**Background**

Our toy brand sells online to families with children from eight up. We need a two-player pack: two radio-controlled robots that fight on the living-room floor, each with its own handset. One fighter is white with rounded armour and a shield. The other is red with flat, angular armour and an arm blade. Most returns of such toys come from broken arms and dead drives, some of them broken in the post.

**Goals**

- Each fighter drives at 0.25 m/s or more on a hard floor and turns on the spot.
- Its upper body spins either way without end, at 90 rpm or more, with all wheels on the floor.
- A hit of at most 5 N on the chest throws the head off and stops that fighter. A child clicks the head back on.
- Arms are posed by hand. They hold through a spin and a scoring hit, and give way under a harder knock.
- It plays for 20 minutes on one charge.
- A repairer reaches the electronics with a screwdriver.

**Constraints**

- 60,000 packs a year. This is a cheap toy, and cost weighs heavily.
- Each fighter stands under 210 mm to the top of its head, on a base within 180 x 110 mm. Both fighters and both handsets weigh under 1.4 kg together.
- Fighters use our 4.8 V, 700 mAh NiMH pack, 58 x 51 x 15 mm, charged outside the toy. Handsets take two AA cells. Radios use the 27 and 40 MHz toy bands.
- Loads: a push of 50 N on the chest, 50 N down on the head, and a knock of 15 N on a fist. The packed carton survives a 1 m drop.
- EN 71-1 and EN IEC 62115 apply. Battery doors open only with a tool and keep their screws.
- The maker is a toy moulding shop. Moulds should open in two halves, with side actions only where nothing else works. Assembly is by hand.

## Design

The fighters differ mainly in what the child sees, so I split each at the waist. Chassis, deck, wheel drives, waist drive and head release are common to both. Armour, arms and heads are their own.

The pack is the heaviest single item, so it lies at the bottom, under the chassis floor. With its plug beside it, it needs about 65 mm of width, which sets the tub at 71 mm outside and 67.6 mm inside.

**Driving on two wheels**

Turning on the spot calls for two separately driven wheels. One motor with a steered wheel would save a motor but needs room to turn. I use 67 mm wheels, with small rollers ahead and behind. The rear rollers hang 1.2 mm off the floor, so the wheels always carry weight.

The motors are FA-130 size, 8,800 rpm free and 1.6 mN m stalled at 4.8 V. Four stages, 10:36 and three of 12:36, give 97:1 and 90 rpm, or 0.32 m/s. Three stages would give 0.95 m/s, too quick to aim indoors.

I take 480 g per fighter and a friction of 0.25 for hard plastic on a hard floor. A wheel then skids at about 0.6 N x 33.5 mm = 0.020 N m. The drive stalls at 1.6 mN m x 97.2 x 0.9⁴ = 0.10 N m. The wheels skid at a fifth of stall, so they need no clutch.

Two motors end to end would take 2 x (25 + 2.3 + 9.4) = 73 mm, too long for the tub. One therefore lies ahead of the axles and one behind. The compound gears run alternately on a 2 mm layshaft and loose on the 3 mm axle, which keeps the box short. Everything lies in one plane between a tray and a lid, so it can be laid in from above. Acetal gears run against PA6 ones.

**A torso that never stops turning**

A waist motor in the torso would need sliding contacts for its current. I put it upright in the base and turn the torso by a hollow acetal shaft. Three stages give 84:1 and 105 rpm. With both arms forward I estimate that a wheel lifts at about 135 rpm, so I go no faster.

The shaft runs in the waist gearbox tray and in a PA6 bush in the deck, 32 mm apart. The collar spins 0.9 mm above the base, which at 26 mm radius allows 2 degrees of tilt. The last mesh has module 0.8 against 0.5 elsewhere, because it takes the blows and the shaft's play.

Children will block the arms, so the last gear drives the shaft through a sprung toothed clutch. I estimate that it slips at 0.05 N m greased and 0.085 dry, against 0.098 N m at motor stall. The dry margin is thin, so the clutch must be greased.

At a reach of 170 mm the clutch passes only 0.3 N, harmless to fingers but too little to score. The blow scores by its momentum: 85 g of arms at 100 mm and 11 rad/s hold about 50 mJ, and the release needs about 4 mJ.

**Letting the head go**

An electric release would need wires across the waist. Instead the chest plate is a button, screwed to an acetal slider that holds a notch in the head's neck peg. After 1.3 mm of its 2.5 mm stroke the peg is free. The latch spring gives 2.0 N there and greased drag adds about 0.5 N. The push also comes 17 mm below the slider and tilts it in its guides, so I count on about 3 N.

A piston in the top of the waist shaft then throws the head, with a spring that pushes 2.3 N at first and gives about 8 mJ over 4 mm. While the head is on, the piston holds down a 2 mm rod that runs through the shaft to a switch in the base. When the head leaves, the switch opens and the drives stop. A ramp on the peg lets the child click the head back.

**Arms that hold, then give**

Motors in the arms would cost too much and bring wires across the waist. Plain friction between mouldings would fade with wear. Bought rubber rings, squeezed 23% in their seats, should give 0.29 N m on each shoulder stem and 0.15 N m each on the hinges; both figures need testing.

A scoring hit with a straight white arm puts 3 N x 117 mm = 0.35 N m on its lift hinge. One ring is not enough there, so a sprung pawl adds a 0.37 N m click every 6 degrees. Elbows have two rings each. A hit on a straight red arm puts up to 0.39 N m on its lift hinge, where two rings would hold only 0.30, so that hinge has three.

**Making it, wiring it, opening it**

At this volume nearly every part of my own is an injection moulding, and ABS covers shells, wheels and gearboxes. Walls are mostly 1.4 to 1.6 mm, and shells split so that they leave a two-half mould. Slides are kept to the chassis, the waist shaft and the handset front. Armour is moulded in its colour; only the metallic parts are painted, with their joining faces masked. Axles and rods are steel wire, cut and formed on a cold header.

Battery doors are opened often, so their captive M2.5 screws turn in brass inserts. Most other joints use 2.3 mm tapping screws or cement. Only the three motors share a kind of plug, so no other lead fits a wrong socket. The red fighter works on 27 MHz and the white on 40 MHz. Each handset takes two AA cells and has a spring-wire aerial, and each fighter a copper foil under its deck.

The base is built upward: wheel gearbox, waist drive, board, deck. The torso is filled lying on its chest, closed, slid on the shaft and locked by one screw. That screw and four deck screws lay the board open. An arm is cemented, so it is changed whole.

**Against the brief**

- Speed: met by calculation, 0.32 m/s free and about 0.25 m/s even on the point of skidding. It turns on the spot.
- Spin: met by calculation at 105 rpm free, and about 95 even if the fighter's whole weight dragged on the bush (4.7 N x 0.25 x 7.5 mm = 0.009 N m); the margin before a wheel lifts is to be tested.
- Release: met by calculation at about 3 N with a greased slider. A dry slider is to be tested. The red peg must rise 28.5 mm to come out, which 8 mJ does for a head under 29 g, less friction; the head's mass must be checked.
- Arms holding: met by calculation for the white fighter, with 0.35 of 0.52 N m on the lift hinge, 0.25 of 0.30 on the elbow and, as the fist strikes at most 35 mm below the shoulder, 0.11 of 0.29 on the stem. Met by calculation on the red lift hinge with the arm straight: 3 N x 120 mm = 0.36 N m at the fist, and 0.39 at the blade's tip, against 3 x 0.15 = 0.45 from its three rings. That margin too hangs on the rings' test. The red elbow has 0.30 N m against 3 N x 92 mm = 0.28 at the blade's tip, too close to call until the rings are tested. The red stem sees 3 N x 41 mm = 0.12 of 0.29. A spin pulls each arm with about 0.5 N, at most 0.06 N m: met. But the chest plate's stroke takes only about 8 of the blow's 50 mJ; how far the joints slip once it lands must be worked out.
- Arms giving way: met where a joint can turn, as 15 N x 82 mm = 1.2 N m on a white elbow that holds 0.30. At an end stop nothing yields, and the stops' strength must be worked out. Missed on a straight red arm: it has no joint that yields to a knock on its flat side. If the torso is held, 15 N x 145 mm = 2.2 N m reaches the stem, or 24 MPa, and its keeper takes about 220 N. To be tested. Before release the red elbow must be made to turn square to the lift hinge and both ways from straight, as the white one does, so that it yields there. Whether the blade then clears the shoulder plate is to be checked. The drawing doesn't yet have this elbow.
- Play time: met, 700 mAh / 1.6 A = 26 minutes even with every motor stalled.
- Chest push: the plate lands on its pocket's floor and loads it with about 0.5 MPa in shear. At the plate's top edge, 50 N bends the shaft's narrow part to about 21 MPa, which acetal takes, as it yields at about 60. The shells are to be tested.
- Head push: the head seats on the torso and the collar on its bush, at 0.7 MPa against about 40 for ABS. Met there; the shells are to be tested.
- Size: met, 186 mm tall on a base of 157 x 94 mm.
- Mass: met on an estimate of 1.14 kg.
- Repair access: met, with five screws in a fighter and four in a handset.
- Door screws: captive, met. The rest of both standards and the carton drop are to be tested; the carton has yet to be designed.
- Cost: not costed. Moulds, parts and hand assembly must be priced before release.

One limit hangs on the red elbow. As drawn, with its elbow bent, the red arm lowers only 35 degrees before the fist meets the base. Once the elbow turns square to the lift hinge, the fist takes another path and this limit must be found anew.

design.py (build123d, millimetres) builds the pieces and their assembly, and ends with product, the parts list, where each made piece names the folder of its shop programs. Its other words: bodies: what moves as one, the first standing still; joins: how the copies of a body hold; joints: a tree, each at 0 in the pose drawn; stops: copies that meet at the end of a range; couples: gears, screws, belts and cables; followers: pushed along until they touch; rolls: how it runs on the floor; springs: their two ends; cables: drawn only; order: each copy with the way it comes from, and how far; show: about six seconds of the product at work; along: threaded on before the wire is fixed; beside: lies by the product; yearly: how many are made in a year; spec: the ratings, loads, sizes and flows of such a product; drives: what moves each axis; tools: tool points with their payload. Part 1 of 4:

FILE: design.py
"""Radio-controlled fighting robots: a white and a red fighter on like bases, each with its handset."""

from functools import cache
from math import acos, atan2, copysign, cos, degrees, dist, pi, radians, sin, tan

from build123d import *


# Mouldings
wall = 1.6
draft = 1  # degrees, on outer faces
rib_draft = 0.6  # degrees, on ribs, bosses and bores
rib = 1.3
corner_r, root_r = 0.8, 0.4  # in inside corners: between walls, and at ribs or where a part lies close
play = 0.15  # a side, in moulded journals
cement_gap = 0.05
knurl_bite = 0.02  # a bore is so much under its shaft's plain size; the knurl's crests stand 0.1 a side higher and bite into it

# Tapping screws and their bosses
screw_d = 2.3
pilot_d = 1.8
clear_d = 2.6
boss_d = 4.8
well_d = 5.2
well_boss_d = 7.6
well_floor = 1.6
peg_d = 2.4

# The battery doors' captive screws: M2.5, with a clip on the waisted shank and a brass insert in the boss
head_sink, door_clear_d, door_well_d = 2.2, 2.7, 5.4
captive_d, captive_length, captive_neck_d, captive_neck = 2.5, 10, 1.9, 6.2
insert_d, insert_length, insert_boss_d = 3.5, 4, 7

# Chassis
axle_z = 33.5
tub_x, tub_front, tub_rear = 35.5, -39, 42
tub_wall = 1.7
skirt_z, bay_z, floor_z, rim_z = 3.5, 20.2, 21.7, 61
bay_y = 26.1  # half the battery bay
hood_x, hood_front, hood_rear, hood_z = 36.5, -41, 43.5, 75.5
turret_r, turret_z = 33, 81
thrust_z = 85  # top of the waist's upper bush
turning_gap = 0.9  # between the base and the collar that spins over it
towers = [(x, y) for x in (-28.5, 28.5) for y in (-31, 35)]  # deck screws
tower_z = 57
door_z, door_screws = 3.1, [(0, -31.5), (0, 31.5)]
panel_y, panel_t = -36.9, 1.3
axle_slot = 4
shaft_hole_d = 4  # under the waist motor
lead_hole, lead_hole_d = (28.5, -19), 8.4  # from the bay up into the chassis; it passes either plug
roller_r, roller_x = 4.5, 27.5
roller_seats = [(-41, 4.5), (44, 5.7)]  # y, z; the rear pair stays off the floor, so that the wheels always grip
pod_half, pod_room, roller_pin_length = 8, 4.6, 16
speaker_d, speaker_t, speaker_z = 29, 4.8, 39.8
switch_w, switch_h, power_travel = 11, 6, 4
pack_size, pack_x = (58, 51, 15), -3.9  # four AA-size cells side by side

# Wheels
wheel_r, wheel_x, tread_w, tread_ribs = 33.5, 38, 10, 20
cone_top, cone_top_r = 19.5, 19  # from the wheel's inner face
wheel_seat = (2, 9)  # the straight length of the bore
hub_pegs = 22  # radius of the three pegs that carry the cone

# Gears
module, last_module = 0.5, 0.8  # the waist's last mesh is coarser: it takes the blows, and the shaft's play
pinion_z, small_z, large_z = 10, 12, 36
first_z, second_z, last_pinion_z, waist_z = 48, 50, 10, 42
shift, last_shift, backlash = 0.3, 0.4, 0.2  # in modules
pinion_face, gear_face, gear_length, gear_step = 4, 2.2, 5.8, 3
pin_d, axle_d, pointing, lead_in = 2, 3, 0.3, 0.4
gear_hub_d = 4.8
gate_r, gate_well_d, gate_sink = 4, 2.4, 0.6  # a gear's pin gate lies in a well, where its vestige can't rub
first_centres = module * (pinion_z + large_z) / 2
stage_centres = module * (small_z + large_z) / 2
motor_centres, middle_centres = module * (pinion_z + first_z) / 2, module * (small_z + second_z) / 2
waist_centres = last_module * (last_pinion_z + waist_z) / 2
wheel_ratio = large_z / pinion_z * (large_z / small_z) ** 3  # 97.2
waist_ratio = first_z / pinion_z * second_z / small_z * waist_z / last_pinion_z  # 84: 105 rpm, and with both arms forward a wheel lifts from 135

# Motors, FA-130
motor_length, motor_flats, motor_boss, motor_tail = 25, 15, (6.15, 1.7), (10, 2.3)  # the bosses across and high
motor_shaft, motor_nose = 38, 9.4  # in all, and in front of the can

# Wheel gearbox: one motor lies behind the axles and one ahead
motor_y = stage_centres + first_centres
motor_x = 15.5
gears_x = 17.7
box_x, box_half = 31.6, axle_z - floor_z
box_screws = [(6.6, 7.6), (-6.6, -7.6)]
box_mounts = [(6.6, -7.6), (-6.6, 7.6)]
lead_notch = (12, 15.4, 2.6)  # at the split, for leads that have their plugs on: from, to, deep
axle_x, axle_length = 13, 40

# Waist drive
waist_motor_at, waist_motor_z = (-23, 19.6), floor_z + motor_tail[1] + motor_length
waist_floor_z, waist_wall = waist_motor_z + 0.2, 1.4
waist_gears_z, waist_lid_z = 51.2, 61.6
first_length, second_length = 5.4, 6.6  # of the two compound gears
waist_screws, waist_pegs = [(23.5, 0), (0, -24), (-4, 24)], [(21, -8), (2.5, 23)]
peg_slot = (3.2, 2.55)
second_pin_angle = 208.3
gear_pin_z, gear_pin_length, gear_pin_seat_d, pin_boss_d = 46, 18, 1.98, 4.6
shaft_d, shaft_flats = 12, 10.4  # from the flange up
spline_d, spline_flats = 8.6, 7.2  # in the clutch disc
foot_d, foot_play, shaft_groove = 7, 0.075, 5  # in the waist gear and the tray
shaft_z0, shaft_z1, shaft_flange_z, shaft_flange_t, shaft_float = 49, 113.5, 72.3, 1.5, 0.6
bush_d, bush_flange_d, bush_flange_t, bush_length = 15, 17.6, 1, 3.7
clip_z, clutch_z, clutch_r, clutch_t, clutch_tooth = 53.2, 60.6, 7.4, 2.6, 0.8
clutch_ramp, clutch_count = 25, 4  # degrees from the face; it slips at 0.05 N m greased and 0.085 dry, and the motor stalls at 0.098
board_z, board_t = 66.8, 1.6
board_screws = [(-21, 0), (20, -14), (20, 14)]
board_outline = [(-30, -26, 2), (30, -26, 2), (30, 26, 2), (-30, 26, 2)]
board_hole, board_screw_hole = 16, 2.7
# The board's side-entry sockets by JST series and poles: across, deep, high, and between the two leads
socket_sizes = {"PH2": (5.9, 7.6, 4.8, 2), "PH3": (7.9, 7.6, 4.8, 4), "EH2": (7.5, 8.2, 4.2, 2.5), "ZH2": (6, 6, 3.7, 1.5), "ZH3": (7.5, 6, 3.7, 3)}
head_switch_size, head_switch_z = (6, 6, 8), 35.7
head_switch_travel, head_switch_pressed = 4.5, 2.2  # in all, and while the head is on

# Torso frame, the same in both fighters
collar_top = torso_z = 92.8
grip_z, grip_x, grip_play = 111, 8.2, 0.08  # the torso holds the waist shaft in its floor and at this height
lock_at, lock_face = (6.1, 100.5), (3.4, 5.4)  # the screw that passes through the shaft's groove; its bosses before and behind the seam
well_z, ejector_z, ejector_stroke, neck_tip_z = 75, 107, 4, 118  # the ejector spring stands in the shaft between the first two
ejector_flat = 2.7  # from its axis; it keeps the gate's vestige off the barrel
latch_z, latch_t, latch_half, latch_play, trigger_stroke = 122.4, 4, 6.5, 0.25, 2.5
latch_tail, latch_seat = 8, 20  # the latch spring lies between these, behind the waist axis
plate_boss_z, plate_lap = 107.5, 1.1  # the chest plate's boss; how deep the plate stands in its pocket at rest
gate_groove = (3.4, 0.8)  # in the pocket's lower wall, for the vestige of the chest plate's gate: wide, and deep from the plate's edge
spur_step = 0.9  # from the latch's faces to its spring's spur
foot_y, foot_t = 24, 2.4  # the latch's foot, ahead of the waist axis
neck_w, neck_t, neck_notch = 7, 4.2, 1.5
head_gap = 0.8  # the head can be pushed so far past its catch
rod_z, rod_top, rod_head_d, rod_head_t = 46.8, 115.5, 3.2, 0.7
rod_length = rod_top - rod_z

# Arm joints. A dry rubber ring of 90 Shore A gives 0.29 N m of friction on a stem and 0.15 on a journal.
ring_cord, ring_room, ring_pitch = 1.5, 1.15, 1.9  # squeezed 23%
journal_r = 3.5
ring_seat_r = journal_r + ring_room
stem_r, stem_bore_r, stem_length, stem_wall, stem_ring = 5, 2.5, 12.5, 2, 5.3
eye_r = 6.2
keeper_x, keeper_screw_y = 11.3, 9.2  # from the torso's side, and from the stem's axis
ratchet_r, ratchet_tooth, ratchet_pitch, ratchet_teeth = 10.1, 0.55, 6, 42
pawl_back, pawl_seat, pawl_half, pawl_travel = 13, 20.6, (4.15, 3.2), 0.8  # the pawl spring lies between the first two, from the hinge

# White fighter
white_side, white_shoulder_z = 44.5, 133  # where the stem leaves the torso
white_plate = [(3.7, 95.7), (8.8, 109), (8.8, 114.5), (5.3, 118)]  # half of the chest plate
white_chest, white_plate_face = 31, 34
white_neck_z = 132.5
white_screws = [((24, 104), 12), ((24, 143), 6)]  # place, and how far before the seam the shells meet
trim_x, trim_seat = 27.8, 25
face_r, face_forward = 14, 1.5
visor = [(0, 150.6), (6, 150.8), (9.6, 153), (10.8, 157), (10.3, 159.5), (5, 158), (4.3, 153.8), (0, 153.8)]
barrel_x, barrel_r, barrel_half, slot_half, slot_angle = 67.5, 12.2, 16, 3.5, 123
upper_arm, upper_arm_half, upper_arm_t = 35, 8, 5
band_x, band_w, band_r, band_seat_r, band_studs = (5, 39), 14.5, 20, 17.1, 8
wrist_x = 53.7
shield_pegs, shield_seat, mount_boss_d = (25, 33), 21, 6.4
hook_z, hook_half, hook_y, hook_barb, hook_t = 18.5, 1.3, 6.05, 0.7, 1.45  # the shield's snap hooks
hook_flare = 3  # degrees, by which they widen toward the dome
shield_r, shield_z, shield_blades = 40, 29, 4
white_poses = [(6, 48, 50), (-40, 54, 48)]  # left, right: degrees swung forward, lowered, and bent at the elbow
shield_turn = 57

# Red fighter; its arms are drawn flat, x outward and y up
red_at = (29, 455)
red_side, red_shoulder_z = 41, 136.5
red_plate = [(9.5, 98, 2.5), (12.5, 114, 3), (10.5, 117.3, 2)]
red_chest, red_plate_face = 34.5, 39
red_neck_z = 146.5
red_screws = [((27, 106), 14), ((22, 143), 3)]
belly_x, belly_r, belt_z = 12.5, 31, 105.6
pipe_x = 10
lift_at, elbow_at = (65, 1), (102, -7)
link_t, cover_t = 5.4, 7.4  # half thicknesses
lift_face = 3.3  # the halves of the lift hinge's journal meet this far behind the seam, clear of its three rings
red_lift, red_elbow = (-70, 15), (-10, 80)
red_bosses = [(0, 0), (-3.5, -37)]  # from the elbow
wrist_pin, wrist_pin_r = (19, -49.3), 4.4
blade_t, blade_disc_at = 10.4, (31, -14)
blade_screws = [(32.8, 9), (39.7, -38)]
forearm_recess, vent_depth = (21.5, -25), 0.6
red_poses = [(21, 0), (23, -5)]  # left, right: degrees swung forward, and opened at the elbow

# Handsets, x across and y up
handsets_at = [(-100, -132), (125, -132)]
handset_half = [(0, 63.5), (11, 61.5), (19.5, 58.5), (21, 56), (38, 48.5, 3), (40, 36, 12), (30, 0, 5), (17, 0, 5), (10.5, 19), (0, 19)]
handset_face, handset_back = 10.5, 18
handset_screws = [(x * side, y) for x, y in ((24, 9), (10, 56.8)) for side in (-1, 1)]
handset_board_z = 1
handset_board_half = [(23, 51), (33.6, 46.5), (34, 31), (31, 21)]
handset_pegs, handset_peg_hole = [(-10, 35), (10, 35)], 2.5
keys = [(24, 44.3, -14), (22.5, 34.3, 173)]  # x, y, turn
key_outline = [(6.3, -4, 2), (7, 4, 2), (-7, 4, 2), (-6.3, -4, 2)]
shoulder_key_at, shoulder_key_turn = (29.05, 52.45), -23.8
handset_switch_at, lamp_at = (23, 24), (0, 45)
key_travel, key_play, knob_travel = 0.25, 0.3, 2.4  # the play keeps a key from holding its switch down
cell_bay, cell_y, cell_z = (26.8, 20.8, 50.2), (28.2, 42.8), -8.7  # half length, bottom, top
contact_x, contact_hole = cell_bay[0] - 0.7, 1.4  # the contacts' solder pins
cell_middle = sum(cell_y) / 2
handset_door_t, handset_door_screws = 1.5, [(-32, cell_middle), (32, cell_middle)]
thumb_at, thumb_r, thumb_half, cheek_x = (25.5, 15.2), 10.2, 3.7, 8  # the thumb wheel's y and z
aerial_d, aerial_root, aerial_bend, aerial_bend_r, aerial_run = 2, 26, 24, 60, 66
aerial_wire, aerial_head, lug_barrel, tip_depth = 0.8, (1.4, 0.6), 3.4, 5  # spring wire in a sleeve
aerial_turns = [106, 0]


# ---------------------------------------------------------------- drafted features
# An outline is a list of corners (x, y) or (x, y, radius).


def both(half):
    """The whole outline of a half that lies right of x = 0."""
    return [*half, *[(-x, y, *r) for x, y, *r in reversed(half) if x]]


def flipped(outline):
    return [(-x, y, *r) for x, y, *r in reversed(outline)]


def oblong(x0, x1, y0, y1, r=0):
    return [(x0, y0, r), (x1, y0, r), (x1, y1, r), (x0, y1, r)]


def polar(r, angle, about=(0, 0)):
    return about[0] + r * cos(radians(angle)), about[1] + r * sin(radians(angle))


def swung(outline, angle, about=(0, 0)):
    return [(*polar(dist((x, y), about), degrees(atan2(y - about[1], x - about[0])) + angle, about), *r) for x, y, *r in outline]


def stroke(a, b, width):
    """A bar with rounded corners from a to b."""
    return swung(oblong(a[0], a[0] + dist(a, b), a[1] - width / 2, a[1] + width / 2, 0.4 * width), degrees(atan2(b[1] - a[1], b[0] - a[0])), a)


def corners(outline):
    """Each corner, counter-clockwise, with the directions into and out of it and its radius."""
    if sum(a[0] * b[1] - b[0] * a[1] for a, b in zip(outline, [*outline[1:], outline[0]])) < 0:
        outline = outline[::-1]
    at = [Vector(*p[:2]) for p in outline]
    return [(p, (p - at[i - 1]).normalized(), (at[(i + 1) % len(at)] - p).normalized(), sum(outline[i][2:])) for i, p in enumerate(at)]


def inset(outline, by):
    moved = []
    for p, a, b, r in corners(outline):
        q = p + Vector(-a.Y - b.Y, a.X + b.X) * (by / (1 + a.dot(b)))
        moved.append((q.X, q.Y, r and max(r - by * copysign(1, a.cross(b).Z), 0.15)))
    return moved


def contour(outline, z=0):
    ends = []
    for p, a, b, r in corners(outline):
        p, half = p + Vector(0, 0, z), radians(a.get_angle(b)) / 2
        reach = r * tan(half)
        ends.append((p - a * reach, p + (b - a).normalized() * (r / cos(half) - r), p + b * reach) if r else (p,))
    edges = []
    for here, there in zip(ends, [*ends[1:], ends[0]]):
        edges += [Edge.make_three_point_arc(*here)] if len(here) > 1 else []
        edges.append(Edge.make_line(here[-1], there[0]))
    return Wire(edges)


def pad(outline, z0, z1, bevel=0, lean=draft, rise=None):
    """An extrusion from z0 to z1 that leans in by its draft; its far edge is bevelled in by bevel over the height rise."""
    slope, rise = tan(radians(lean)), rise or bevel
    levels = [(0, z0), (slope * (abs(z1 - z0) - rise), z1 - copysign(rise, z1 - z0))]
    levels += [(levels[1][0] + bevel, z1)] if bevel else []
    return Solid.make_loft([contour(inset(outline, by), z) for by, z in levels], ruled=True)


def prism(outline, z0, z1, plane=Plane.XY):
    return Solid.extrude(plane * Face(contour(outline, z0)), plane.z_dir * (z1 - z0))


def fin(outline, z0, z1):
    """A rib that has this outline at its tip z0 and thickens toward its root z1."""
    return pad(outline, z0, z1, lean=-rib_draft)


def turned(profile, axis=Axis.Z, angle=360):
    """A revolve of the outline (radius, length along the axis)."""
    across = Vector(0, 1, 0) if axis == Axis.X else Vector(1, 0, 0)
    plane = Plane(axis.position, x_dir=across, z_dir=across.cross(axis.direction))
    return Solid.revolve(plane * Face(contour(profile)), angle, axis)


def post(d, z0, z1, at=(0, 0), lean=rib_draft):
    """A round boss or core pin of diameter d at z0, slimmer toward z1."""
    r1 = d / 2 - abs(z1 - z0) * tan(radians(lean))
    return turned([(0, z0), (d / 2, z0), (r1, z1), (0, z1)]).moved(Pos(*at))


def rod(r, a, b):
    return Solid.make_cylinder(r, dist(a, b), Plane(a, z_dir=Vector(b) - Vector(a)))


def facets(points, inside=0, lean=draft):
    """A faceted body that stands on z = 0, drafted along z; with inside, the room behind a wall of that thickness."""
    with BuildPart() as hull:
        ConvexPolyhedron(points)
    body = hull.solid()
    for face in body.faces():
        normal, foot = face.normal_at(), min((Vector(v) for v in face.vertices()), key=lambda v: v.Z)
        steep = abs(normal.Z) < sin(radians(lean))
        if steep:
            normal = (Vector(normal.X, normal.Y, 0).normalized() + Vector(0, 0, tan(radians(lean)))).normalized()
        if normal.Z > 0 and (steep or inside):
            body = body.split(Plane(foot - normal * inside, z_dir=normal), Keep.BOTTOM)
    return body


def armour(rows, inside=0, slope=1):
    """A faceted block through rows (y, x0, x1, depth, bevel); slope is the depth that the bevels take for each mm of width."""
    return facets([p for y, x0, x1, depth, b in rows for x, way in ((x0, 1), (x1, -1))
                   for p in ((x, y, 0), (x, y, depth - b * slope), (x + way * b, y, depth))], inside)


def pair(solid):
    return [solid, solid.mirror(Plane.YZ)]


def fused(solids):
    return solids[0].fuse(*solids[1:]).solid()


def upper(solid):
    return solid.split(Plane.XY, Keep.TOP)


def cut(solids):
    add(solids, mode=Mode.SUBTRACT)


def inside_corners(solid):
    """The edges where two faces meet in a sharp inside corner."""
    sides = {}
    for face in solid.faces():
        for edge in face.edges():
            sides.setdefault(edge, []).append((face.normal_at(edge @ 0.5), edge % 0.5))
    return ShapeList(edge for edge, ((a, along), *others) in sides.items() for b, _ in others if a.cross(b).dot(along) < -0.2)


def sunk(skin, outline, depth, z0, z1):
    """The cutter for a recess that follows a skin, which lies between z0 and z1 there."""
    return fin(outline, z0, z1) - skin.moved(Pos(0, 0, -depth))


def proud(skin, outline, height, z1):
    """A rib that follows a skin, which lies under z1 there."""
    return pad(outline, height, z1, lean=rib_draft) & skin.moved(Pos(0, 0, height))


def pilot_bosses(places, face, root, depth, clip=None):
    """Bosses from their root to the face where the screw enters, with a lead-in to the pilot hole."""
    way = copysign(1, root - face)
    bosses = [post(boss_d, face, root, at, -rib_draft) for at in places]
    add([boss & clip for boss in bosses] if clip else bosses)
    hole = turned([(0, face), (1.2, face), (pilot_d / 2, face + way * 0.4), (pilot_d / 2 - depth * 0.01, face + way * depth),
        (0, face + way * depth)])
    cut([hole.moved(Pos(*at)) for at in places])


def screw_wells(places, face, root, clip=None, nest=0.8):
    """Tubes that sink a screw's head down to a floor at face; the other shell's boss nests in their tip."""
    way = copysign(1, root - face)
    tubes = [post(well_boss_d, face - way * nest, root, at, -rib_draft) for at in places]
    add([part for tube in tubes for part in (tube & clip, tube.split(Plane.XY, Keep.BOTTOM)) if part] if clip else tubes)
    seat, top = face + way * well_floor, root + way * 3
    mouth = [(0, face - way), (boss_d / 2 + 0.2, face - way), (boss_d / 2 + 0.1, face)] if nest else [(0, face)]
    hole = [*mouth, (clear_d / 2, face), (clear_d / 2, seat), (well_d / 2, seat), (well_d / 2 + abs(top - seat) * tan(radians(rib_draft)), top), (0, top)]
    cut([turned(hole).moved(Pos(*at)) for at in places])


def screw_cups(places):
    """Sinks the screws' heads into a door whose outer face is z = 0."""
    floor = head_sink + well_floor
    add([post(well_boss_d, 1, floor, at) for at in places])
    hole = [(0, 0), (door_well_d / 2 + 0.03, 0), (door_well_d / 2, head_sink), (door_clear_d / 2, head_sink), (door_clear_d / 2, floor), (0, floor)]
    cut([turned(hole).moved(Pos(*at)) for at in places])


def insert_seats(places, face, end):
    """Cuts the room for a door screw's clip, then the seat of its insert; face is where the door bears."""
    top = captive_neck - well_floor
    steps = [(0, 0), (2.5, 0), (2.45, top - 0.3), (insert_d / 2 + 0.3, top - 0.3), (insert_d / 2, top), (insert_d / 2, top + insert_length),
        (1.45, top + insert_length), (1.4, abs(end - face)), (0, abs(end - face))]
    cut([turned([(r, face + copysign(depth, end - face)) for r, depth in steps]).moved(Pos(*at)) for at in places])


def bore(d, z0, z1, at=(0, 0), both_ends=False):
    """A plain hole with a lead-in at z0, or at both ends."""
    r, step = d / 2, copysign(lead_in, z1 - z0)
    far = [(r, z1 - step), (r + lead_in, z1)] if both_ends else [(r, z1)]
    return turned([(0, z0), (r + lead_in, z0), (r, z0 + step), *far, (0, z1)]).moved(Pos(*at))


def spigot(d, z0, z1, at=(0, 0)):
    """A plain peg with a chamfer at z1."""
    r = d / 2
    return turned([(0, z0), (r, z0), (r, z1 - copysign(lead_in, z1 - z0)), (r - lead_in, z1), (0, z1)]).moved(Pos(*at))


def dowels(places, root, side):
    """Pegs on the half of side 1, and their sockets on the other."""
    add([post(boss_d - 0.4, 0, root, at, -rib_draft) for at in places])
    if side > 0:
        add([turned([(0, 0), (peg_d / 2, 0), (peg_d / 2, -1.4), (peg_d / 2 - 0.3, -1.8), (0, -1.8)]).moved(Pos(*at)) for at in places])
    else:
        cut([post(peg_d + 2 * cement_gap, 0, root - 0.4, at) for at in places])


def to_side(side):
    """Turns the shell that is being built into the half behind z = 0."""
    if side < 0:
        mirror(about=Plane.XY, mode=Mode.REPLACE)


def teeth(count, moved, addendum=1, module=module):
    """The face of an involute spur gear with a tooth on +x; moved is its profile shift."""
    angle = radians(20)
    pitch_r = module * count / 2
    base, tip, root = pitch_r * cos(angle), pitch_r + module * (addendum + moved), pitch_r - module * (1.25 - moved)
    thickness = module * (pi / 2 + 2 * moved * tan(angle) - backlash / 2)
    half = lambda r: degrees(thickness / (2 * pitch_r) + tan(angle) - angle - tan(a := acos(min(base / r, 1))) + a)
    flank = [root, (root + tip) / 2, tip]
    edges = []
    for i in range(count):
        mid = 360 * i / count
        up, down = [polar(r, mid - half(r)) for r in flank], [polar(r, mid + half(r)) for r in flank[::-1]]
        edges += [Edge.make_three_point_arc(*up), Edge.make_line(up[2], down[0]), Edge.make_three_point_arc(*down),
                  Edge.make_line(down[2], polar(root, mid + 360 / count - half(root)))]
    return Face(Wire(edges))


def meshing(phase, count, other_count, toward):
    """The angle of a gear that lies in the direction toward from one of count teeth at the angle phase."""
    return toward + 180 + (180 - (phase - toward) * count) / other_count


second_pin = polar(waist_centres, second_pin_angle)
bearing_of = lambda a, b: degrees(atan2(b[1] - a[1], b[0] - a[0]))
span = dist(second_pin, waist_motor_at)
first_pin = polar(middle_centres,
    bearing_of(second_pin, waist_motor_at) - degrees(acos((middle_centres**2 + span**2 - motor_centres**2) / (2 * middle_centres * span))), second_pin)
gear_pins = [first_pin, second_pin]


# ---------------------------------------------------------------- base
front_view = Plane.XZ  # x to the right, y up, z toward the viewer
side_view = Plane.YZ


def pod_places():
    """Each roller pod's frame: x across, y up, z outward from the middle of its wall."""
    return [Pos(x, y, 0) * Rot(0, 0, turn) * front_view.location for x in (-roller_x, roller_x)
        for y, turn in ((tub_front + 1, 0), (tub_rear - 1, 180))]


def chassis_rooms():
    """The room for the drives, and the battery bay under it. The floor is coved into the walls, but for the front one, where the panel stands."""
    room = lambda front, r, mouth, end: pad(inset(oblong(-tub_x, tub_x, front, tub_rear, r), tub_wall), mouth, end, lean=rib_draft)
    through = room(tub_front - 5, 3.1, rim_z, floor_z)
    coved = through.fillet(corner_r, through.edges().group_by(Axis.Z)[0])
    return [coved & room(tub_front, 2.5, rim_z, floor_z), room(tub_front, 0, skirt_z, bay_z)]


def panel_slot():
    return prism(oblong(-22.5, 22.5, panel_y - 0.1, panel_y + panel_t + 0.2), bay_z - 1, floor_z + 0.5)


def roller_pin_holes():
    """The two on the +x side."""
    return [rod((pin_d - knurl_bite) / 2, (roller_x - pod_half, y, z), (tub_x, y, z)) for y, z in roller_seats]


def pod_hollow():
    """The room for a roller and its hubs, open to the floor."""
    steps = [(-2, 5.1, 10.5), (-2, 2.9, 15)]
    return fused([pad([(x, -z) for x, z, _ in oblong(-pod_room, pod_room, z0, z1)], 0, top) for z0, z1, top in steps]).moved(Rot(-90, 0, 0))


def make_chassis():
    upper_window = [(10, 59), (32.5, 59), (32.5, 23), (28, 23), (13.5, 35), (12.5, 37.5), (6, 42)]
    lower_window = [(4.5, 35), (7, 33), (7, 29), (18, 21.5), (21.5, 20.5), (18.5, 17.5), (18, 15.5), (2, 15.5)]
    keel = [(9, rim_z), (4.5, 37), (1.4, 15.5)]
    keel_ridge = [(6.5, rim_z), (6.5, 54), (2, 49), (1.5, 37), (0.7, 22)]
    brace = [(6, 38), (6.5, 35.5), (26, 20.5), (29, 21.5)]
    pod = [(2, -pod_half, pod_half, 5.6, 2), (4, -pod_half, pod_half, 6.8, 2.2), (11, -pod_half, pod_half, 6.6, 2.8),
        (17, -pod_half, pod_half, 4.4, 3), (20.5, -5, 5, 2.2, 1)]
    plan = [(tub_x, tub_front + 1.5), (tub_x, tub_rear - 1.5), (tub_x - 1.5, tub_rear), (1.5 - tub_x, tub_rear), (-tub_x, tub_rear - 1.5),
        (-tub_x, tub_front + 1.5), (1.5 - tub_x, tub_front), (tub_x - 1.5, tub_front)]
    back = tub_rear - tub_wall
    with BuildPart() as chassis:
        add(prism(plan, skirt_z, rim_z))
        drive_room, bay = chassis_rooms()
        cut(bay)
        add([fin(oblong(-34, 34, y - rib / 2, y + rib / 2), door_z + wall, bay_z) for y in (-bay_y - rib / 2, bay_y + rib / 2)])
        fillet(inside_corners(chassis.solid()).filter_by_position(Axis.Z, door_z + 2 * wall, bay_z + 1), corner_r)
        cut(drive_room)
        body = armour(pod, slope=0.8)
        ridged = fused([body, *pair(proud(body, [(1.7, 10.2), (3, 10.2), (4, 19.8), (2.8, 19.8)], 0.6, 8))])
        add([ridged.moved(at) for at in pod_places()])
        relief = [pad(both(keel), 0, 1.8, 0.8), pad(both(keel_ridge), 0, 2.8, 0.5), *pair(pad(brace, 0, 1.4, 0.4))]
        add([s.moved(Pos(0, tub_front + 0.6, 0) * front_view.location) for s in relief])
        cut([prism(w, -tub_front - 2.6, -tub_front + 0.01, front_view) for window in (upper_window, lower_window) for w in (window, flipped(window))])
        cut([pod_hollow().moved(at) for at in pod_places()])
        for y, z in roller_seats:
            way = copysign(1, y)
            cut(pair(prism(oblong(roller_x - 1.6, roller_x + 1.6, 0, z + roller_r + 0.8), -y, -y - way * 6, front_view)))
        cut([hole for side in roller_pin_holes() for hole in pair(side)])
        cut(prism(oblong(-axle_slot / 2, axle_slot / 2, axle_z - axle_slot / 2, rim_z + 3, 1.9), -tub_x, tub_x, side_view))
        # battery bay
        stop = pack_x + pack_size[0] / 2 + 0.3
        add(fin(oblong(stop, stop + rib, -8, 14), 11, bay_z))
        door_face = door_z + head_sink + well_floor
        add([post(insert_boss_d, door_face, bay_z, at, -rib_draft) for at in door_screws])
        add([fin(oblong(-2.2, 2.2, way * (bay_y + 0.6), way * (bay_y + 3.2)), door_face + 0.3, bay_z) for way in (-1, 1)])
        insert_seats(door_screws, door_face, bay_z - 0.3)
        cut([post(lead_hole_d, floor_z + 0.5, bay_z, lead_hole), post(shaft_hole_d, floor_z, bay_z, waist_motor_at), panel_slot()])
        # seats for the drives
        screw_wells(towers, tower_z, floor_z)
        pilot_bosses(box_mounts, axle_z, floor_z, 11)
        # the waist motor stands with its tail in a socket, and two ribs bear on its flat
        (mx, my), rim = waist_motor_at, floor_z + motor_tail[1] - 0.3
        add(post(motor_tail[0] + 3, floor_z, rim, waist_motor_at))
        cut(bore(motor_tail[0] + 0.2, rim, floor_z, waist_motor_at))
        flat = my + motor_flats / 2 + 0.1
        add([pad(oblong(mx + x - 0.75, mx + x + 0.75, flat, flat + 4.6), floor_z, floor_z + 12, 0.3, rib_draft, 1.5) for x in (-5.5, 5.5)])
        # speaker cradle, sound slots and switch notch
        r = speaker_d / 2 + 0.3
        rail = [(r, back + 1), (r, back - speaker_t - 0.7), (r - 3, back - speaker_t - 0.7), (r - 3, back - speaker_t - 1.9),
            (r + 1.2, back - speaker_t - 1.9), (r + 1.2, back + 1)]
        add(pair(fin(rail, speaker_z + 5, floor_z)))
        add(fin(oblong(-0.7, 0.7, back - speaker_t - 1, back + 1), speaker_z - r + 0.2, floor_z))
        cut([prism(oblong(-half, half, speaker_z + z - 0.8, speaker_z + z + 0.8, 0.7), -tub_rear, 0.6 - back, front_view)
            for z, half in ((-8, 7), (-4, 10), (0, 11), (4, 10), (8, 7))])
        cut(prism(oblong(-switch_w / 2 - 0.15, switch_w / 2 + 0.15, rim_z - switch_h - 0.2, rim_z), -tub_rear, 0.6 - back, front_view))
    return chassis.part


def make_front_panel():
    outline = [(22, 14.5), (22, floor_z + 0.1), (33, floor_z + 0.1), (33, rim_z - 0.2)]
    with BuildPart() as panel:
        add(pad(both(outline), 0, panel_t))
        for x in (-26, 26):
            cut(pad(oblong(x - 3.6, x + 3.6, 53, 57.4, 2.1), panel_t, panel_t - 0.35))
            add(pad(oblong(x - 2.7, x + 2.7, 53.9, 56.5, 1.2), panel_t - 0.4, panel_t))
    return panel.part


def bush_seat(top):
    """Cuts the keyed seat of the waist bush, whose face lies at top."""
    under, bottom = top - bush_flange_t, top - bush_length - 0.1
    cut([bore(bush_d + 0.1, under, bottom), prism(oblong(0, bush_flange_d / 2 + 0.5, -0.9, 0.9), under - 2, under)])


def make_deck():
    height, top_front, top_rear = hood_z - rim_z, -34, 37
    hood = [(x * side, y, z) for side in (-1, 1) for x, ys, z in ((hood_x, (hood_front, hood_rear), 0), (hood_x, (hood_front, hood_rear), 2),
        (hood_x, (top_front - 1.5, top_rear + 1.4), height - 2.7), (hood_x - 2, (top_front, top_rear), height)) for y in ys]
    keel = [(x * side, y, z) for side in (-1, 1) for x, y, z in ((9, -40, 0), (6.5, -42.4, 0), (9.5, -40, 2.5), (7, -42.4, 2.5), (5, -33, height),
        (3, -35.6, height + 0.4), (3, -33, height + 0.4), (9, -33, 0))]
    lifted = Pos(0, 0, rim_z)
    with BuildPart() as deck:
        prow = facets(keel)
        slots = pair(sunk(prow, stroke((4.3, -39.8), (3, -37.2), 1), 1.1, 4, height))
        add([facets(hood).moved(lifted), (prow - slots).moved(lifted)])
        add(turned([(0, hood_z - 1), (turret_r, hood_z - 1), (turret_r - 0.1, turret_z - 0.6), (turret_r - 0.7, turret_z), (0, turret_z)]))
        add(pair(pad(oblong(30, 34.4, -9, 9), hood_z - 1, turret_z + 0.6, 0.6)))
        staves = [(-90, 5), (90, 5), *[(a + b, 0.6) for a in (0, 180) for b in (-50, -34, -25, 25, 34, 50)]]
        add([pad(swung(oblong(turret_r - 2, turret_r + 0.5, -half, half), angle), hood_z - 3, turret_z - 0.8) for angle, half in staves])
        badge = [(x * side, y, z) for side in (-1, 1) for x, y, z in ((3.2, -43.1, 0), (4, -43.1, 2.5), (1.5, -39.2, 9.5), (3.2, -38, 0),
            (4, -38, 2.5), (1.5, -38, 9.5))]
        steps = [prism([(-44, z), (0.56 * z - 43.95, z), (0.56 * z - 43.9, z + 1.3), (-44, z + 1.3)], -5, 5, side_view) for z in (2.9, 4.5, 6.1, 7.7)]
        add((facets(badge) - steps).moved(lifted))
        for x in (11.5, 15):  # louvres
            louvre = [(x + dx + w, hood_front + 0.56 * z - 0.6 + dy, z) for dx, z in ((1, 0.8), (-1, 5.5)) for w in (-0.7, 0.7) for dy in (0, 1.5)]
            add(pair(facets([*[(a, b, c + 2) for a, b, c in louvre], *[(a, b + 0.1, 0) for a, b, _ in louvre[:4]],
                *[(a, b, 0) for a, b, _ in louvre[4:]]]).moved(lifted)))
        cut([facets(hood, wall).moved(lifted), post(2 * (turret_r - wall - 0.2), hood_z - 3, turret_z - wall)])
        # the seat of the waist bush with its ribs, screw bosses and the tongues that close the axle slots
        foot, seat, r = shaft_flange_z + shaft_flange_t + shaft_float, thrust_z - bush_flange_t, bush_flange_d / 2
        add(turned([(0, foot), (r - 0.6, foot), (r - 0.5, turret_z - 1), (r + 0.3, turret_z - 1), (r + 0.25, seat), (0, seat)]))
        add([fin(swung(oblong(r - 1, turret_r - wall, -0.55, 0.55), angle), hood_z + 0.5, turret_z - 1) for angle in (75, 145, 215, 285)])
        cut(post(shaft_d + 1, foot, seat))
        bush_seat(thrust_z)
        pilot_bosses(towers, tower_z, hood_z - 1, 14,
            fused([facets(hood, wall / 2).moved(lifted), prism(oblong(-34, 34, -38, 40), tower_z - 1, rim_z + 1)]))
        add(pair(fin(oblong(tub_x - 1.7, tub_x - 0.5, -1.4, 1.4), axle_z + axle_slot / 2, hood_z - 1)))
        add([fin(oblong(x - 0.7, x + 0.7, hood_front + 1, panel_y + 2), rim_z, rim_z + 12) & facets(hood, wall / 2).moved(lifted) for x in (-16, 16)])
    return deck.part


def make_battery_door():
    half = [(5, -36, 3), (5, -bay_y - rib), (33.4, -bay_y - rib, 1), (33.4, bay_y + rib, 1), (5, bay_y + rib), (5, 36, 3)]
    with BuildPart() as door:
        add(pad(both(half), wall, 0, 0.4))
        add([fin(oblong(27, 32, y - 0.6, y + 0.6), wall + 1.5, wall) for y in (0.9 - bay_y, bay_y - 0.9)])
        screw_cups(door_screws)
    return door.part


def make_roller():
    half = pod_room - 0.35
    with BuildPart() as roller:
        add(turned([(1.1, -half), (1.8, -half), (1.9, -1.2), (roller_r, -1.1, 0.7), (roller_r, 1.1, 0.7), (1.9, 1.2), (1.8, half), (1.1, half)]))
    return roller.part


roller_pin_profile = [(0, 0), (0.75, 0), (pin_d / 2, 0.4), (pin_d / 2, roller_pin_length), (1.6, roller_pin_length),
    (1.6, roller_pin_length + 0.7, 0.3), (0, roller_pin_length + 0.7)]


def make_roller_pin():
    with BuildPart() as pin:  # knurled under its head
        add(turned(roller_pin_profile))
    return pin.part


def make_wheel():
    r, seat = wheel_r - 0.65, (axle_d - knurl_bite) / 2
    drum = [(0, -2), (4.2, -2), (4.3, 0), (r, 0, 0.6), (r + 0.15, tread_w), (r - 1.7, tread_w), (r - 1.9, wall, corner_r), (3.6, wall, corner_r),
        (3.4, 15.5), (0, 15.5)]
    with BuildPart() as wheel:
        add(turned(drum))
        with PolarLocations(0, tread_ribs):
            add(pad(oblong(r - 1, wheel_r, -0.9, 0.9), tread_w, 0.6, lean=rib_draft))
        with PolarLocations(0, 3):  # sockets for the cone's pegs, and their ribs
            add(fin(oblong(3, hub_pegs - 1.6, -0.5, 0.5), 6, wall))
            add(post(boss_d, tread_w, wall, (hub_pegs, 0), -rib_draft))
            cut(post(peg_d + 2 * cement_gap, tread_w, wall, (hub_pegs, 0)))
        cut(turned([(0, -2), (1.9, -2), (1.8, wheel_seat[0] - 0.4), (seat, wheel_seat[0]), (seat, wheel_seat[1]), (1.8, wheel_seat[1] + 0.4),
            (1.9, 15.5), (0, 15.5)]))
    return wheel.part


def make_hub_cone():
    r = wheel_r - 1
    shell = [(10, cone_top), (cone_top_r, cone_top, 1.5), (r - 0.1, tread_w + 1), (r, tread_w), (r - 2.4, tread_w),
        (cone_top_r - 0.7, cone_top - 1.4), (10, cone_top - 1.4)]
    with BuildPart() as cone:
        add(turned(shell))
        with PolarLocations(0, 3):
            add([post(4, tread_w, 19, (hub_pegs, 0), -rib_draft) & turned([(0, tread_w), (r - 1, tread_w), (cone_top_r - 0.3, cone_top - 0.7),
                (0, cone_top - 0.7)]), post(peg_d, tread_w, tread_w - 3, (hub_pegs, 0))])
    return cone.part


def hub_spigot():
    return turned([(8.6, cone_top + 1), (9.95, cone_top + 1), (9.95, cone_top - 1), (9.6, cone_top - 1.4), (8.7, cone_top - 1.4)])


def make_hub_spike():
    z, tip = cone_top, 39
    dome = [(0, tip), (1.5, tip, 0.7), (3.7, z + 6.5), (7.5, z + 6, 2), (11, z + 3), (16.4, z + 2, 1), (16.6, z), (8.6, z), (8.5, z + 2.8),
        (6.5, z + 4.5), (2.1, z + 5), (0.7, tip - 5), (0, tip - 5)]
    lug = [(x, y * side, h) for side in (-1, 1) for x, y, h in ((8.5, 3, 0), (16, 3, 0), (16, 2.8, 7), (13.5, 2.2, 12), (11.5, 1.6, 13.5),
        (9.3, 1.6, 13.5), (8.7, 2.4, 10))]
    with BuildPart() as spike:
        add([turned(dome), hub_spigot()])
        with PolarLocations(0, 4):
            add(facets(lug).moved(Pos(0, 0, z)))
            cut(pad(oblong(11.2, 14.2, -1.3, 1.3), z, z + 9, lean=3))
    return spike.part


def make_hub_claw():
    z = cone_top
    bell = [(0, z + 13), (7, z + 13, 1), (9.5, z + 8), (11, z + 7.5), (12.5, z + 3.5), (16.5, z + 3, 1.5), (17.2, z), (8.6, z), (8.4, z + 6),
        (5.7, z + 11.4), (0, z + 11.4)]
    prong = [(x, y * side, h) for side in (-1, 1) for x, y, h in ((1.8, 2, 0), (6.4, 2, 0), (6.2, 1.6, 6), (4.8, 0.6, 8.5), (3.8, 0.6, 8.5),
        (2, 1.6, 6))]
    with BuildPart() as claw:
        add([turned(bell), hub_spigot()])
        add(pair(facets(prong).moved(Pos(0, 0, z + 12.5))))
        add(pad(oblong(-3, 3, -1.4, 1.4), z + 12.5, z + 18))
        with PolarLocations(0, 6):
            add(facets([(x, y, h) for y in (-0.8, 0.8) for x, h in ((9, 0), (13.4, 0), (12, 4.5), (9, 6))]).moved(Pos(0, 0, z + 2.5)))
    return claw.part


# ---------------------------------------------------------------- drives
def make_pinion():
    with BuildPart() as pinion:
        extrude(teeth(pinion_z, shift, 0.85), pinion_face, dir=(0, 0, 1))
        Hole((pin_d - knurl_bite) / 2)
    return pinion.part


def compound_gear(large, small, length, shaft, hub=0):
    with BuildPart() as gear:
        extrude(teeth(large, -shift), gear_face, dir=(0, 0, 1))
        extrude(small, length, dir=(0, 0, 1))
        if hub:
            add(post(gear_hub_d, 0, -hub))
            cut(pad(oblong(0, gear_hub_d, -0.8, 0.8), -hub, gate_sink - hub))
        else:
            cut(post(gate_well_d, 0, gate_sink, (gate_r, 0)))
        cut(bore(shaft + 0.12, length, -hub, both_ends=not hub))
    return gear.part


def make_layshaft_gear():
    return compound_gear(large_z, teeth(small_z, shift, 0.9), gear_length, pin_d)


def make_axle_gear():
    return compound_gear(large_z, teeth(small_z, shift, 0.9), gear_length, axle_d, gear_step)


def make_waist_first_gear():
    return compound_gear(first_z, teeth(small_z, shift, 0.9), first_length, pin_d)


def make_waist_second_gear():
    return compound_gear(second_z, teeth(last_pinion_z, last_shift, 0.9, last_module), second_length, pin_d)


def make_output_gear():
    with BuildPart() as gear:
        extrude(teeth(large_z, -shift), 2.8, dir=(0, 0, 1))
        add(turned([(0, 2.8), (3.2, 2.8), (3.2, 5.8), (2.8, 6.2), (0, 6.2)]))
        cut([bore(axle_d - knurl_bite, 0, 6.2), post(gate_well_d, 0, gate_sink, (gate_r, 0))])
    return gear.part


def make_axle():
    with BuildPart() as axle:  # knurled under the output gear and the wheel
        Cylinder(axle_d / 2, axle_length, align=(Align.CENTER, Align.CENTER, Align.MIN))
        chamfer(axle.edges().filter_by(GeomType.CIRCLE), pointing)
    return axle.part


def gearbox_half(side):
    """side 1 is the lid. Both are drawn from the plane of the shafts."""
    quarter = [(box_x, -11.6), (box_x, 24), (27, 26.4), (23.4, 28.8), (17.4, 32.8), (-11.2, 32.8), (-11.2, 11.6)]
    outline = [*quarter, *swung(quarter, 180)]
    ceiling, rear = box_half - 1.4, motor_x - motor_length
    with BuildPart() as half:
        add(pad(outline, 0, box_half, lean=rib_draft))
        cut(pad(inset(outline, 1.55), 0, ceiling, lean=rib_draft))
        with PolarLocations(0, 2):
            add(fin([(14.4, -10.6), (gears_x - 0.3, -10.6), (gears_x - 0.3, 31.6), (motor_x + 0.2, 31.6), (motor_x + 0.2, 15.7), (-2, 15.7),
                (-2, 14.6), (14.4, 14.6)], 0, ceiling))
        fillet([edge for edge in inside_corners(half.solid()) if abs(edge.center().X) > motor_x + 1], corner_r)  # the gears' rooms
        fillet(inside_corners(half.solid()), root_r)  # the motors' room
        with PolarLocations(0, 2):
            add(pad(oblong(box_x - 1, box_x + 1.1, stage_centres - 2.5, stage_centres + 2.5), 0, box_half - 1, lean=rib_draft))
            cut(rod(motor_boss[0] / 2 + 0.04, (motor_x - 1, motor_y, 0), (gears_x, motor_y, 0)))
            cut(rod(motor_tail[0] / 2 + 0.05, (rear - 3, motor_y, 0), (rear + 1, motor_y, 0)))
            cut(rod(pin_d / 2 + 0.02, (15.4, stage_centres, 0), (31.6, stage_centres, 0)))
            cut(rod(axle_d / 2 + 0.08, (axle_x, 0, 0), (gears_x, 0, 0)))
            cut(rod(3.3, (box_x - 3, 0, 0), (box_x + 1, 0, 0)))
        if side > 0:
            with PolarLocations(0, 2):  # ties each mounting screw's well to the corner beside it
                add(fin(stroke((8.6, -9), (10.9, -11.3), 2), 0, ceiling))
            screw_wells(box_screws + box_mounts, 0, ceiling)
            pilot_bosses(waist_screws, waist_lid_z - wall - axle_z, box_half - 0.5, 12)
            cut([bore(pin_boss_d + 0.1, box_half, ceiling, at) for at in gear_pins])  # these locate the waist tray
            cut(post(rod_head_d + 0.6, box_half, ceiling))  # the head switch's plunger
        else:
            # the head switch stands in a cradle, where the lid keeps it
            a, seat = head_switch_size[0] / 2 + play, axle_z - head_switch_z
            add(fin(oblong(-a - 1.2, a + 1.2, -a - 1.2, a + 1.2, 1.3), seat - 3.5, ceiling))
            cut([fin(oblong(-a, a, -a, a), seat, seat - 3.5), fin(oblong(-2, 2, -2.5, 2.5), ceiling, seat), fin(oblong(-1.4, 1.4, -6, 0), 3.5, seat - 3.5)])
            pilot_bosses(box_screws, 0, ceiling, 9.5)
            cut([post(boss_d + 0.6, box_half, ceiling, at) for at in box_mounts])
            with PolarLocations(0, 2):
                cut(prism(oblong(rear - 3, rear + 1, *lead_notch[:2]), 0, lead_notch[2]))
        to_side(side)
    return half.part


def make_gearbox_lid():
    return gearbox_half(1)


def make_gearbox_tray():
    return gearbox_half(-1)


waist_case = [(19.2, -19.2, 19), (19.2, 19.2, 19), (-8, 19.2, 4), (-17, 26, 4), (-33.25, 26, 5), (-33.25, -24.5, 14), (-12, -24.5, 12), (-5, -19.2, 4)]
waist_flange = [(23.5, -18, 3), (27.3, -3, 3), (27.3, 3, 3), (23.5, 18, 3), (0, 28, 3), (-32.8, 27, 6), (-32.8, -25.3, 16), (3, -28, 3)]


def make_waist_tray():
    """The two gear pins are pressed into deep bosses, whose feet plug into the wheel gearbox's lid."""
    floor, stand = waist_floor_z + waist_wall, axle_z + box_half
    mx, my = waist_motor_at
    flat = my - motor_flats / 2 - play
    with BuildPart() as tray:
        case = pad(waist_case, waist_lid_z, waist_floor_z, lean=rib_draft)
        add([pad(oblong(-36, 30, -30, 30), waist_lid_z, waist_lid_z - wall), case])
        cut(pad(inset(waist_case, 1.2), waist_lid_z, floor, lean=rib_draft))
        fillet(inside_corners(tray.solid()), waist_wall / 2)
        add(fused([pad(waist_flange, waist_lid_z, waist_lid_z - 2 * wall), case]), mode=Mode.INTERSECT)
        add(post(foot_d + 3.6, floor, clip_z - 0.6))
        cut(bore(foot_d + 2 * foot_play, clip_z - 0.6, waist_floor_z))
        for k, at in enumerate(gear_pins):
            top = waist_gears_z + k * gear_step - 0.2
            add([post(pin_boss_d, floor, top, at), post(pin_boss_d + 1.4, waist_floor_z, stand, at), spigot(pin_boss_d, stand, stand - 1.3, at)])
            cut(bore(gear_pin_seat_d, top, gear_pin_z, at))
        add(pad(oblong(mx - 6, mx + 0.2, flat - 1.5, flat), waist_floor_z, waist_floor_z - 3, 0.3, rib_draft))  # bears on the motor's flat
        cut(bore(motor_boss[0] + 0.1, waist_floor_z, floor, waist_motor_at))
        cut([post(clear_d, waist_lid_z - wall, waist_lid_z, at, 0) for at in (*waist_screws, *board_screws[1:])])
        for x, y in waist_pegs:  # the gear pins locate the lid, and its pegs keep it from turning in slots that point to the second pin
            slot = swung(oblong(x - peg_slot[0] / 2, x + peg_slot[0] / 2, y - peg_slot[1] / 2, y + peg_slot[1] / 2, 1), bearing_of((x, y), second_pin), (x, y))
            cut(prism(slot, waist_lid_z - wall, waist_lid_z))
    return tray.part


def make_waist_lid():
    top = waist_lid_z + wall
    feet = [waist_gears_z + first_length + 0.3, waist_gears_z + gear_step + second_length + 0.3]
    with BuildPart() as lid:
        add(pad(waist_flange, waist_lid_z, top))
        for at, foot in zip(gear_pins, feet):
            add([post(pin_boss_d, top, top + 2.4, at), post(4.2, waist_lid_z, foot, at)])
            cut(bore(pin_d + 0.06, foot, gear_pin_z + gear_pin_length + 0.3, at))
        add([spigot(peg_d, waist_lid_z, waist_lid_z - 2, at) for at in waist_pegs])
        pilot_bosses(board_screws, board_z, top, board_z - waist_lid_z)
        cut([post(clear_d, waist_lid_z, top, at, 0) for at in waist_screws])
        cut(post(2 * clutch_r + 1, waist_lid_z, top))
    return lid.part


def make_waist_bush():
    """Its face is z = 0, and carries the torso's weight."""
    inside, r = shaft_d / 2 + 0.1, bush_d / 2
    with BuildPart() as bush:
        add(turned([(inside, -0.3), (inside + 0.3, 0), (bush_flange_d / 2, 0), (bush_flange_d / 2, -bush_flange_t), (r, -bush_flange_t),
            (r, 0.3 - bush_length), (r - 0.3, -bush_length), (inside + 0.3, -bush_length), (inside, 0.3 - bush_length)]))
        add(prism(oblong(r - 0.5, bush_flange_d / 2 - 0.2, -0.75, 0.75), -bush_flange_t - 1.8, -bush_flange_t))  # key
    return bush.part


def clutch_teeth(grow=0):
    """Face teeth whose ramps are flat enough to let go when dry."""
    half = 0.3 + (clutch_tooth + grow) / tan(radians(clutch_ramp))
    section = [(-half, 0), (half, 0), (0.3, clutch_tooth + grow), (-0.3, clutch_tooth + grow)]
    tooth = prism(section, 5.2 - 40 * grow, clutch_r - 0.4 + 20 * grow, side_view)
    return [tooth.moved(Pos(0, 0, clutch_z) * Rot(0, 0, 360 * (i + 0.5) / clutch_count)) for i in range(clutch_count)]


waist_gear_z = clutch_z - 3

def make_waist_gear():
    hub_z = clip_z + 0.7
    with BuildPart() as gear:
        extrude(teeth(waist_z, -last_shift, 1, last_module).moved(Pos(0, 0, waist_gear_z)), clutch_z - waist_gear_z, dir=(0, 0, 1))
        add(post(10.4, waist_gear_z, hub_z))
        add(clutch_teeth())
        cut(bore(foot_d + 2 * foot_play, clutch_z, hub_z))
    return gear.part


def flatted(d, flats, z0, z1, more, lean=0):
    """A section of the waist shaft with its flats toward x, larger by more at z0."""
    return post(d + 2 * more, z0, z1, lean=lean) & pad(oblong(-flats / 2 - more, flats / 2 + more, -9, 9), z0, z1, lean=lean)


def make_clutch_disc():
    top = clutch_z + 5
    with BuildPart() as disc:
        add([post(2 * clutch_r, clutch_z, clutch_z + clutch_t), post(11, clutch_z + clutch_t, top)])
        cut(clutch_teeth(0.05))
        cut(flatted(spline_d, spline_flats, clutch_z, top, 0.1))
    return disc.part


def shaft_bore():
    """Two core pins that meet where they guide the push rod. The lower one forms the stop for the rod's head, the upper one the ejector's barrel."""
    middle, stop, slope = (shaft_z0 + well_z) / 2, rod_z + rod_head_t + ejector_stroke, tan(radians(0.55))
    guide, head_room, barrel = pin_d / 2 + 0.12, rod_head_d / 2 + 0.15, 3.05
    return [turned([(0, shaft_z0), (head_room + 0.03, shaft_z0), (head_room, stop), (guide + slope * (middle - stop), stop), (guide, middle), (0, middle)]),
        turned([(0, middle), (guide, middle), (guide + slope * (well_z - middle), well_z), (barrel, well_z),
            (barrel + slope * (shaft_z1 - well_z), shaft_z1), (0, shaft_z1)])]


def solid_shaft():
    foot, g, spline, r = foot_d / 2, shaft_groove / 2, spline_d / 2, shaft_d / 2
    shoulder_z, over = clutch_z + 0.3, shaft_flange_z + shaft_flange_t
    profile = [(0, shaft_z0), (foot - 0.4, shaft_z0), (foot, shaft_z0 + 0.4), (foot, clip_z), (g, clip_z), (g, clip_z + 0.75), (foot, clip_z + 0.75),
        (foot, shoulder_z), (spline - 0.4, shoulder_z), (spline, shoulder_z + 0.4), (spline, shaft_flange_z), (7.5, shaft_flange_z), (7.5, over),
        (r, over, 0.4), (r, shaft_z1 - 1), (r - 1, shaft_z1), (0, shaft_z1)]
    with BuildPart() as shaft:
        add(turned(profile))
        for flats, z0, z1 in ((spline_flats, shoulder_z, shaft_flange_z), (shaft_flats, thrust_z + 0.3, shaft_z1)):
            cut(pair(prism(oblong(flats / 2, 7, -7, 7), z0, z1)))
        with Locations((0, 0, lock_at[1])):
            Torus(lock_at[0], screw_d / 2 + 0.1, mode=Mode.SUBTRACT)
    return shaft.part


def make_waist_shaft():
    with BuildPart() as shaft:
        add(solid_shaft())
        cut(shaft_bore())
    return shaft.part


def make_receiver_board():
    with BuildPart() as board:
        add(prism(board_outline, 0, board_t))
        Hole(board_hole / 2)
        with Locations(*board_screws):
            Hole(board_screw_hole / 2)
    return board.part


# ---------------------------------------------------------------- torso frame and head release
# Torso and head shells are drawn as seen from the front: x across, y up from the floor, z out of the seam.
quarter_turn = Rot(0, 0, 90)  # the waist shaft stands with its flats fore and aft


def trunk(side, clip, side_x, shoulder_z, neck_z, screws):
    """Adds what both fighters' torso shells have inside: latch guides, shoulder bearings, the grip on the waist shaft and screw bosses."""
    under, over = latch_z - latch_play, latch_z + latch_t + latch_play
    guide = latch_half + latch_play
    leg = 3.8  # the latch's leg hangs through the front shell's shelves
    across = lambda half: [(-half, -leg), (leg, half)] if side > 0 else [(-half, half)]
    ribs = [*[oblong(x0, x1, under - 1.45, under) for x0, x1 in across(guide + rib)], oblong(-guide - rib, guide + rib, over, over + rib)]
    ribs += [oblong(x0, x1, grip_z, grip_z + rib) for x0, x1 in across(grip_x + 0.6)]
    # each shoulder stem runs in a box: the side wall, the friction ring's seat and, in the front shell, an inner bearing, tied by two webs
    inner = side_x - stem_length + 0.5
    start = inner if side > 0 else side_x - 7
    box = [oblong(side_x - 7.3, side_x - 4.3, -8.9, 8.9), oblong(start, side_x - 1, 7.6, 8.9), oblong(start, side_x - 1, -8.9, -7.6)]
    box += [oblong(inner, inner + 1.4, -8.9, 8.9)] if side > 0 else []
    sided = [*[[(x, y + shoulder_z) for x, y, _ in r] for r in box], oblong(guide, guide + rib, under - 0.5, over + 0.5),
        oblong(grip_x, grip_x + rib, torso_z + 1, grip_z + 0.8)]
    ribs += [*sided, *map(flipped, sided)]
    with BuildPart(mode=Mode.PRIVATE) as frames:
        add([fin(r, 0, 40) for r in ribs])
    add([frame.fillet(root_r, inside_corners(frame)) & clip for frame in frames.solids()])
    if side > 0:
        pilot_bosses([lock_at], lock_face[0], 40, 18, clip)
        pilot_bosses([(way * (side_x - keeper_x), shoulder_z + y) for way in (-1, 1) for y in (-keeper_screw_y, keeper_screw_y)], 0, 40, 12, clip)
    else:
        screw_wells([lock_at], lock_face[1], 40, clip, nest=0)
        # the latch spring is led in by a funnel and two cheeks, and seats on a rib
        mouth, line = latch_tail + trigger_stroke + 0.5, latch_z + latch_t / 2
        cheek = prism([(3.1, mouth), (3.6, mouth), (3.9, 40), (1.85, 40), (2.15, mouth + 2)], -over - 0.5, 0.5 - under, Plane.XZ)
        add([part & clip for part in (*pair(cheek), fin(oblong(-0.6, 0.6, under - 0.5, over + 0.5), latch_seat, 40))])
        cut(turned([(0, 0), (3, 0), (3, 2.4), (2.1, 5), (0, 5)]).moved(Pos(0, line, 0)))
    waist = flatted(shaft_d, shaft_flats, torso_z - 1, shaft_z1, grip_play).moved(Rot(-90, 0, 0) * quarter_turn)
    throat = prism(oblong(-neck_w / 2 - 0.2, neck_w / 2 + 0.2, neck_tip_z, neck_z + 1), 0, neck_t / 2 + 0.2)
    r, ring_r = stem_r + play, stem_r + ring_room
    seat = [(0, -stem_length - 1), (r, -stem_length - 1), (r, -9), (r + 0.2, -9), (r + 0.2, -6.3), (ring_r, -6.3), (ring_r, -3.9), (stem_r + 2.3, -3.9),
        (stem_r + 2.3, -stem_wall), (r, -stem_wall), (r, 1), (0, 1)]
    cut([waist, throat, *pair(turned(seat, Axis.X).moved(Pos(side_x, shoulder_z, 0)))])
    for (x, y), face in screws:
        if side > 0:
            pilot_bosses([(x, y), (-x, y)], face, 40, 9, clip)
        else:
            screw_wells([(x, y), (-x, y)], -face, 40, clip)


def boss_roots(shell):
    """The rings where bosses and screw wells stand on one face of a torso shell."""
    return [edge for edge in inside_corners(shell.solid()) if edge.is_closed and edge.length > pi * boss_d and edge.center().Z > 10]


def make_stem_keeper():
    """A saddle over the shoulder stem's inner end: it holds the arm in the front shell. x runs along the stem."""
    r, half = stem_r + play, boss_d / 2
    with BuildPart() as keeper:
        add(pad(oblong(-half, half, -keeper_screw_y - 2.6, keeper_screw_y + 2.6, 2), 0, wall))
        add(rod(r + wall, (-half, 0, 0), (half, 0, 0)) & pad(oblong(-half, half, -8, 8), 0, 8))
        cut([rod(r, (-3, 0, 0), (3, 0, 0)), *[post(clear_d, 0, wall, (0, y), 0) for y in (-keeper_screw_y, keeper_screw_y)]])
    return keeper.part


def make_latch():
    """The slider's tooth holds the neck peg; its leg reaches down to the foot that is screwed to the chest plate."""
    front, top, ankle = -13, latch_z + latch_t, plate_boss_z + 3.4
    riser = [(x * side, y + back, z) for side in (-1, 1) for back in (0, 3.4) for x, y, z in ((3.1, front, latch_z + 1), (3.3, -foot_y, ankle))]
    foot = [(-3.4, plate_boss_z - 2.4), (-1.35, plate_boss_z - 2.4), (-1.3, plate_boss_z + 1.3, 1.2), (1.3, plate_boss_z + 1.3, 1.2),
        (1.35, plate_boss_z - 2.4), (3.4, plate_boss_z - 2.4), (3.3, ankle), (-3.3, ankle)]
    tooth = neck_t / 2 - neck_notch + 0.2
    window = [(-neck_t / 2 - trigger_stroke - 0.2, latch_z), (tooth, latch_z), (tooth, top - 1.5), (tooth + 1, top),
        (-neck_t / 2 - trigger_stroke - 0.2, top)]
    with BuildPart() as latch:
        add(pad(oblong(-latch_half, latch_half, front, latch_tail, 1), latch_z, top, lean=rib_draft))
        ConvexPolyhedron(riser)
        add(prism(foot, foot_y - foot_t, foot_y, front_view))
        spur = [(1.1, latch_tail - 1), (1.1, latch_tail + 3), (0.6, latch_seat - trigger_stroke - 1)]  # its root grips the spring
        add(prism(both(spur), latch_z + spur_step, top - spur_step))
        cut(prism(window, -neck_w / 2 - 0.4, neck_w / 2 + 0.4, side_view))
        cut([pad(oblong(-4.5, 4.5, y0, y1), top, latch_z + 1.8) for y0, y1 in ((3.2, 6.2), (-9.8, -6.8))])
    return latch.part


def make_ejector():
    """A piston in the top of the waist shaft. Pressed on the push rod, it shuts its spring in."""
    z, seat = ejector_z, (pin_d - knurl_bite) / 2
    with BuildPart() as ejector:
        add(turned([(0, neck_tip_z), (1.5, neck_tip_z), (1.9, neck_tip_z - 0.4), (2, neck_tip_z - 1.6), (3.1, neck_tip_z - 1.6), (3.2, z), (2.25, z),
            (2.2, z - 2.6), (1.9, z - 3), (1.3, z - 3), (1.15, rod_top - 5.4), (seat, rod_top - 5), (seat, rod_top), (0, rod_top)]))
        cut(fin(oblong(ejector_flat, 4, -3, 3), z, neck_tip_z))
    return ejector.part


push_rod_profile = [(0, 0), (rod_head_d / 2, 0), (rod_head_d / 2, rod_head_t), (pin_d / 2, rod_head_t), (pin_d / 2, rod_length - pointing),
    (pin_d / 2 - pointing, rod_length), (0, rod_length)]


def make_push_rod():
    with BuildPart() as push_rod:  # knurled at its point
        add(turned(push_rod_profile))
    return push_rod.part
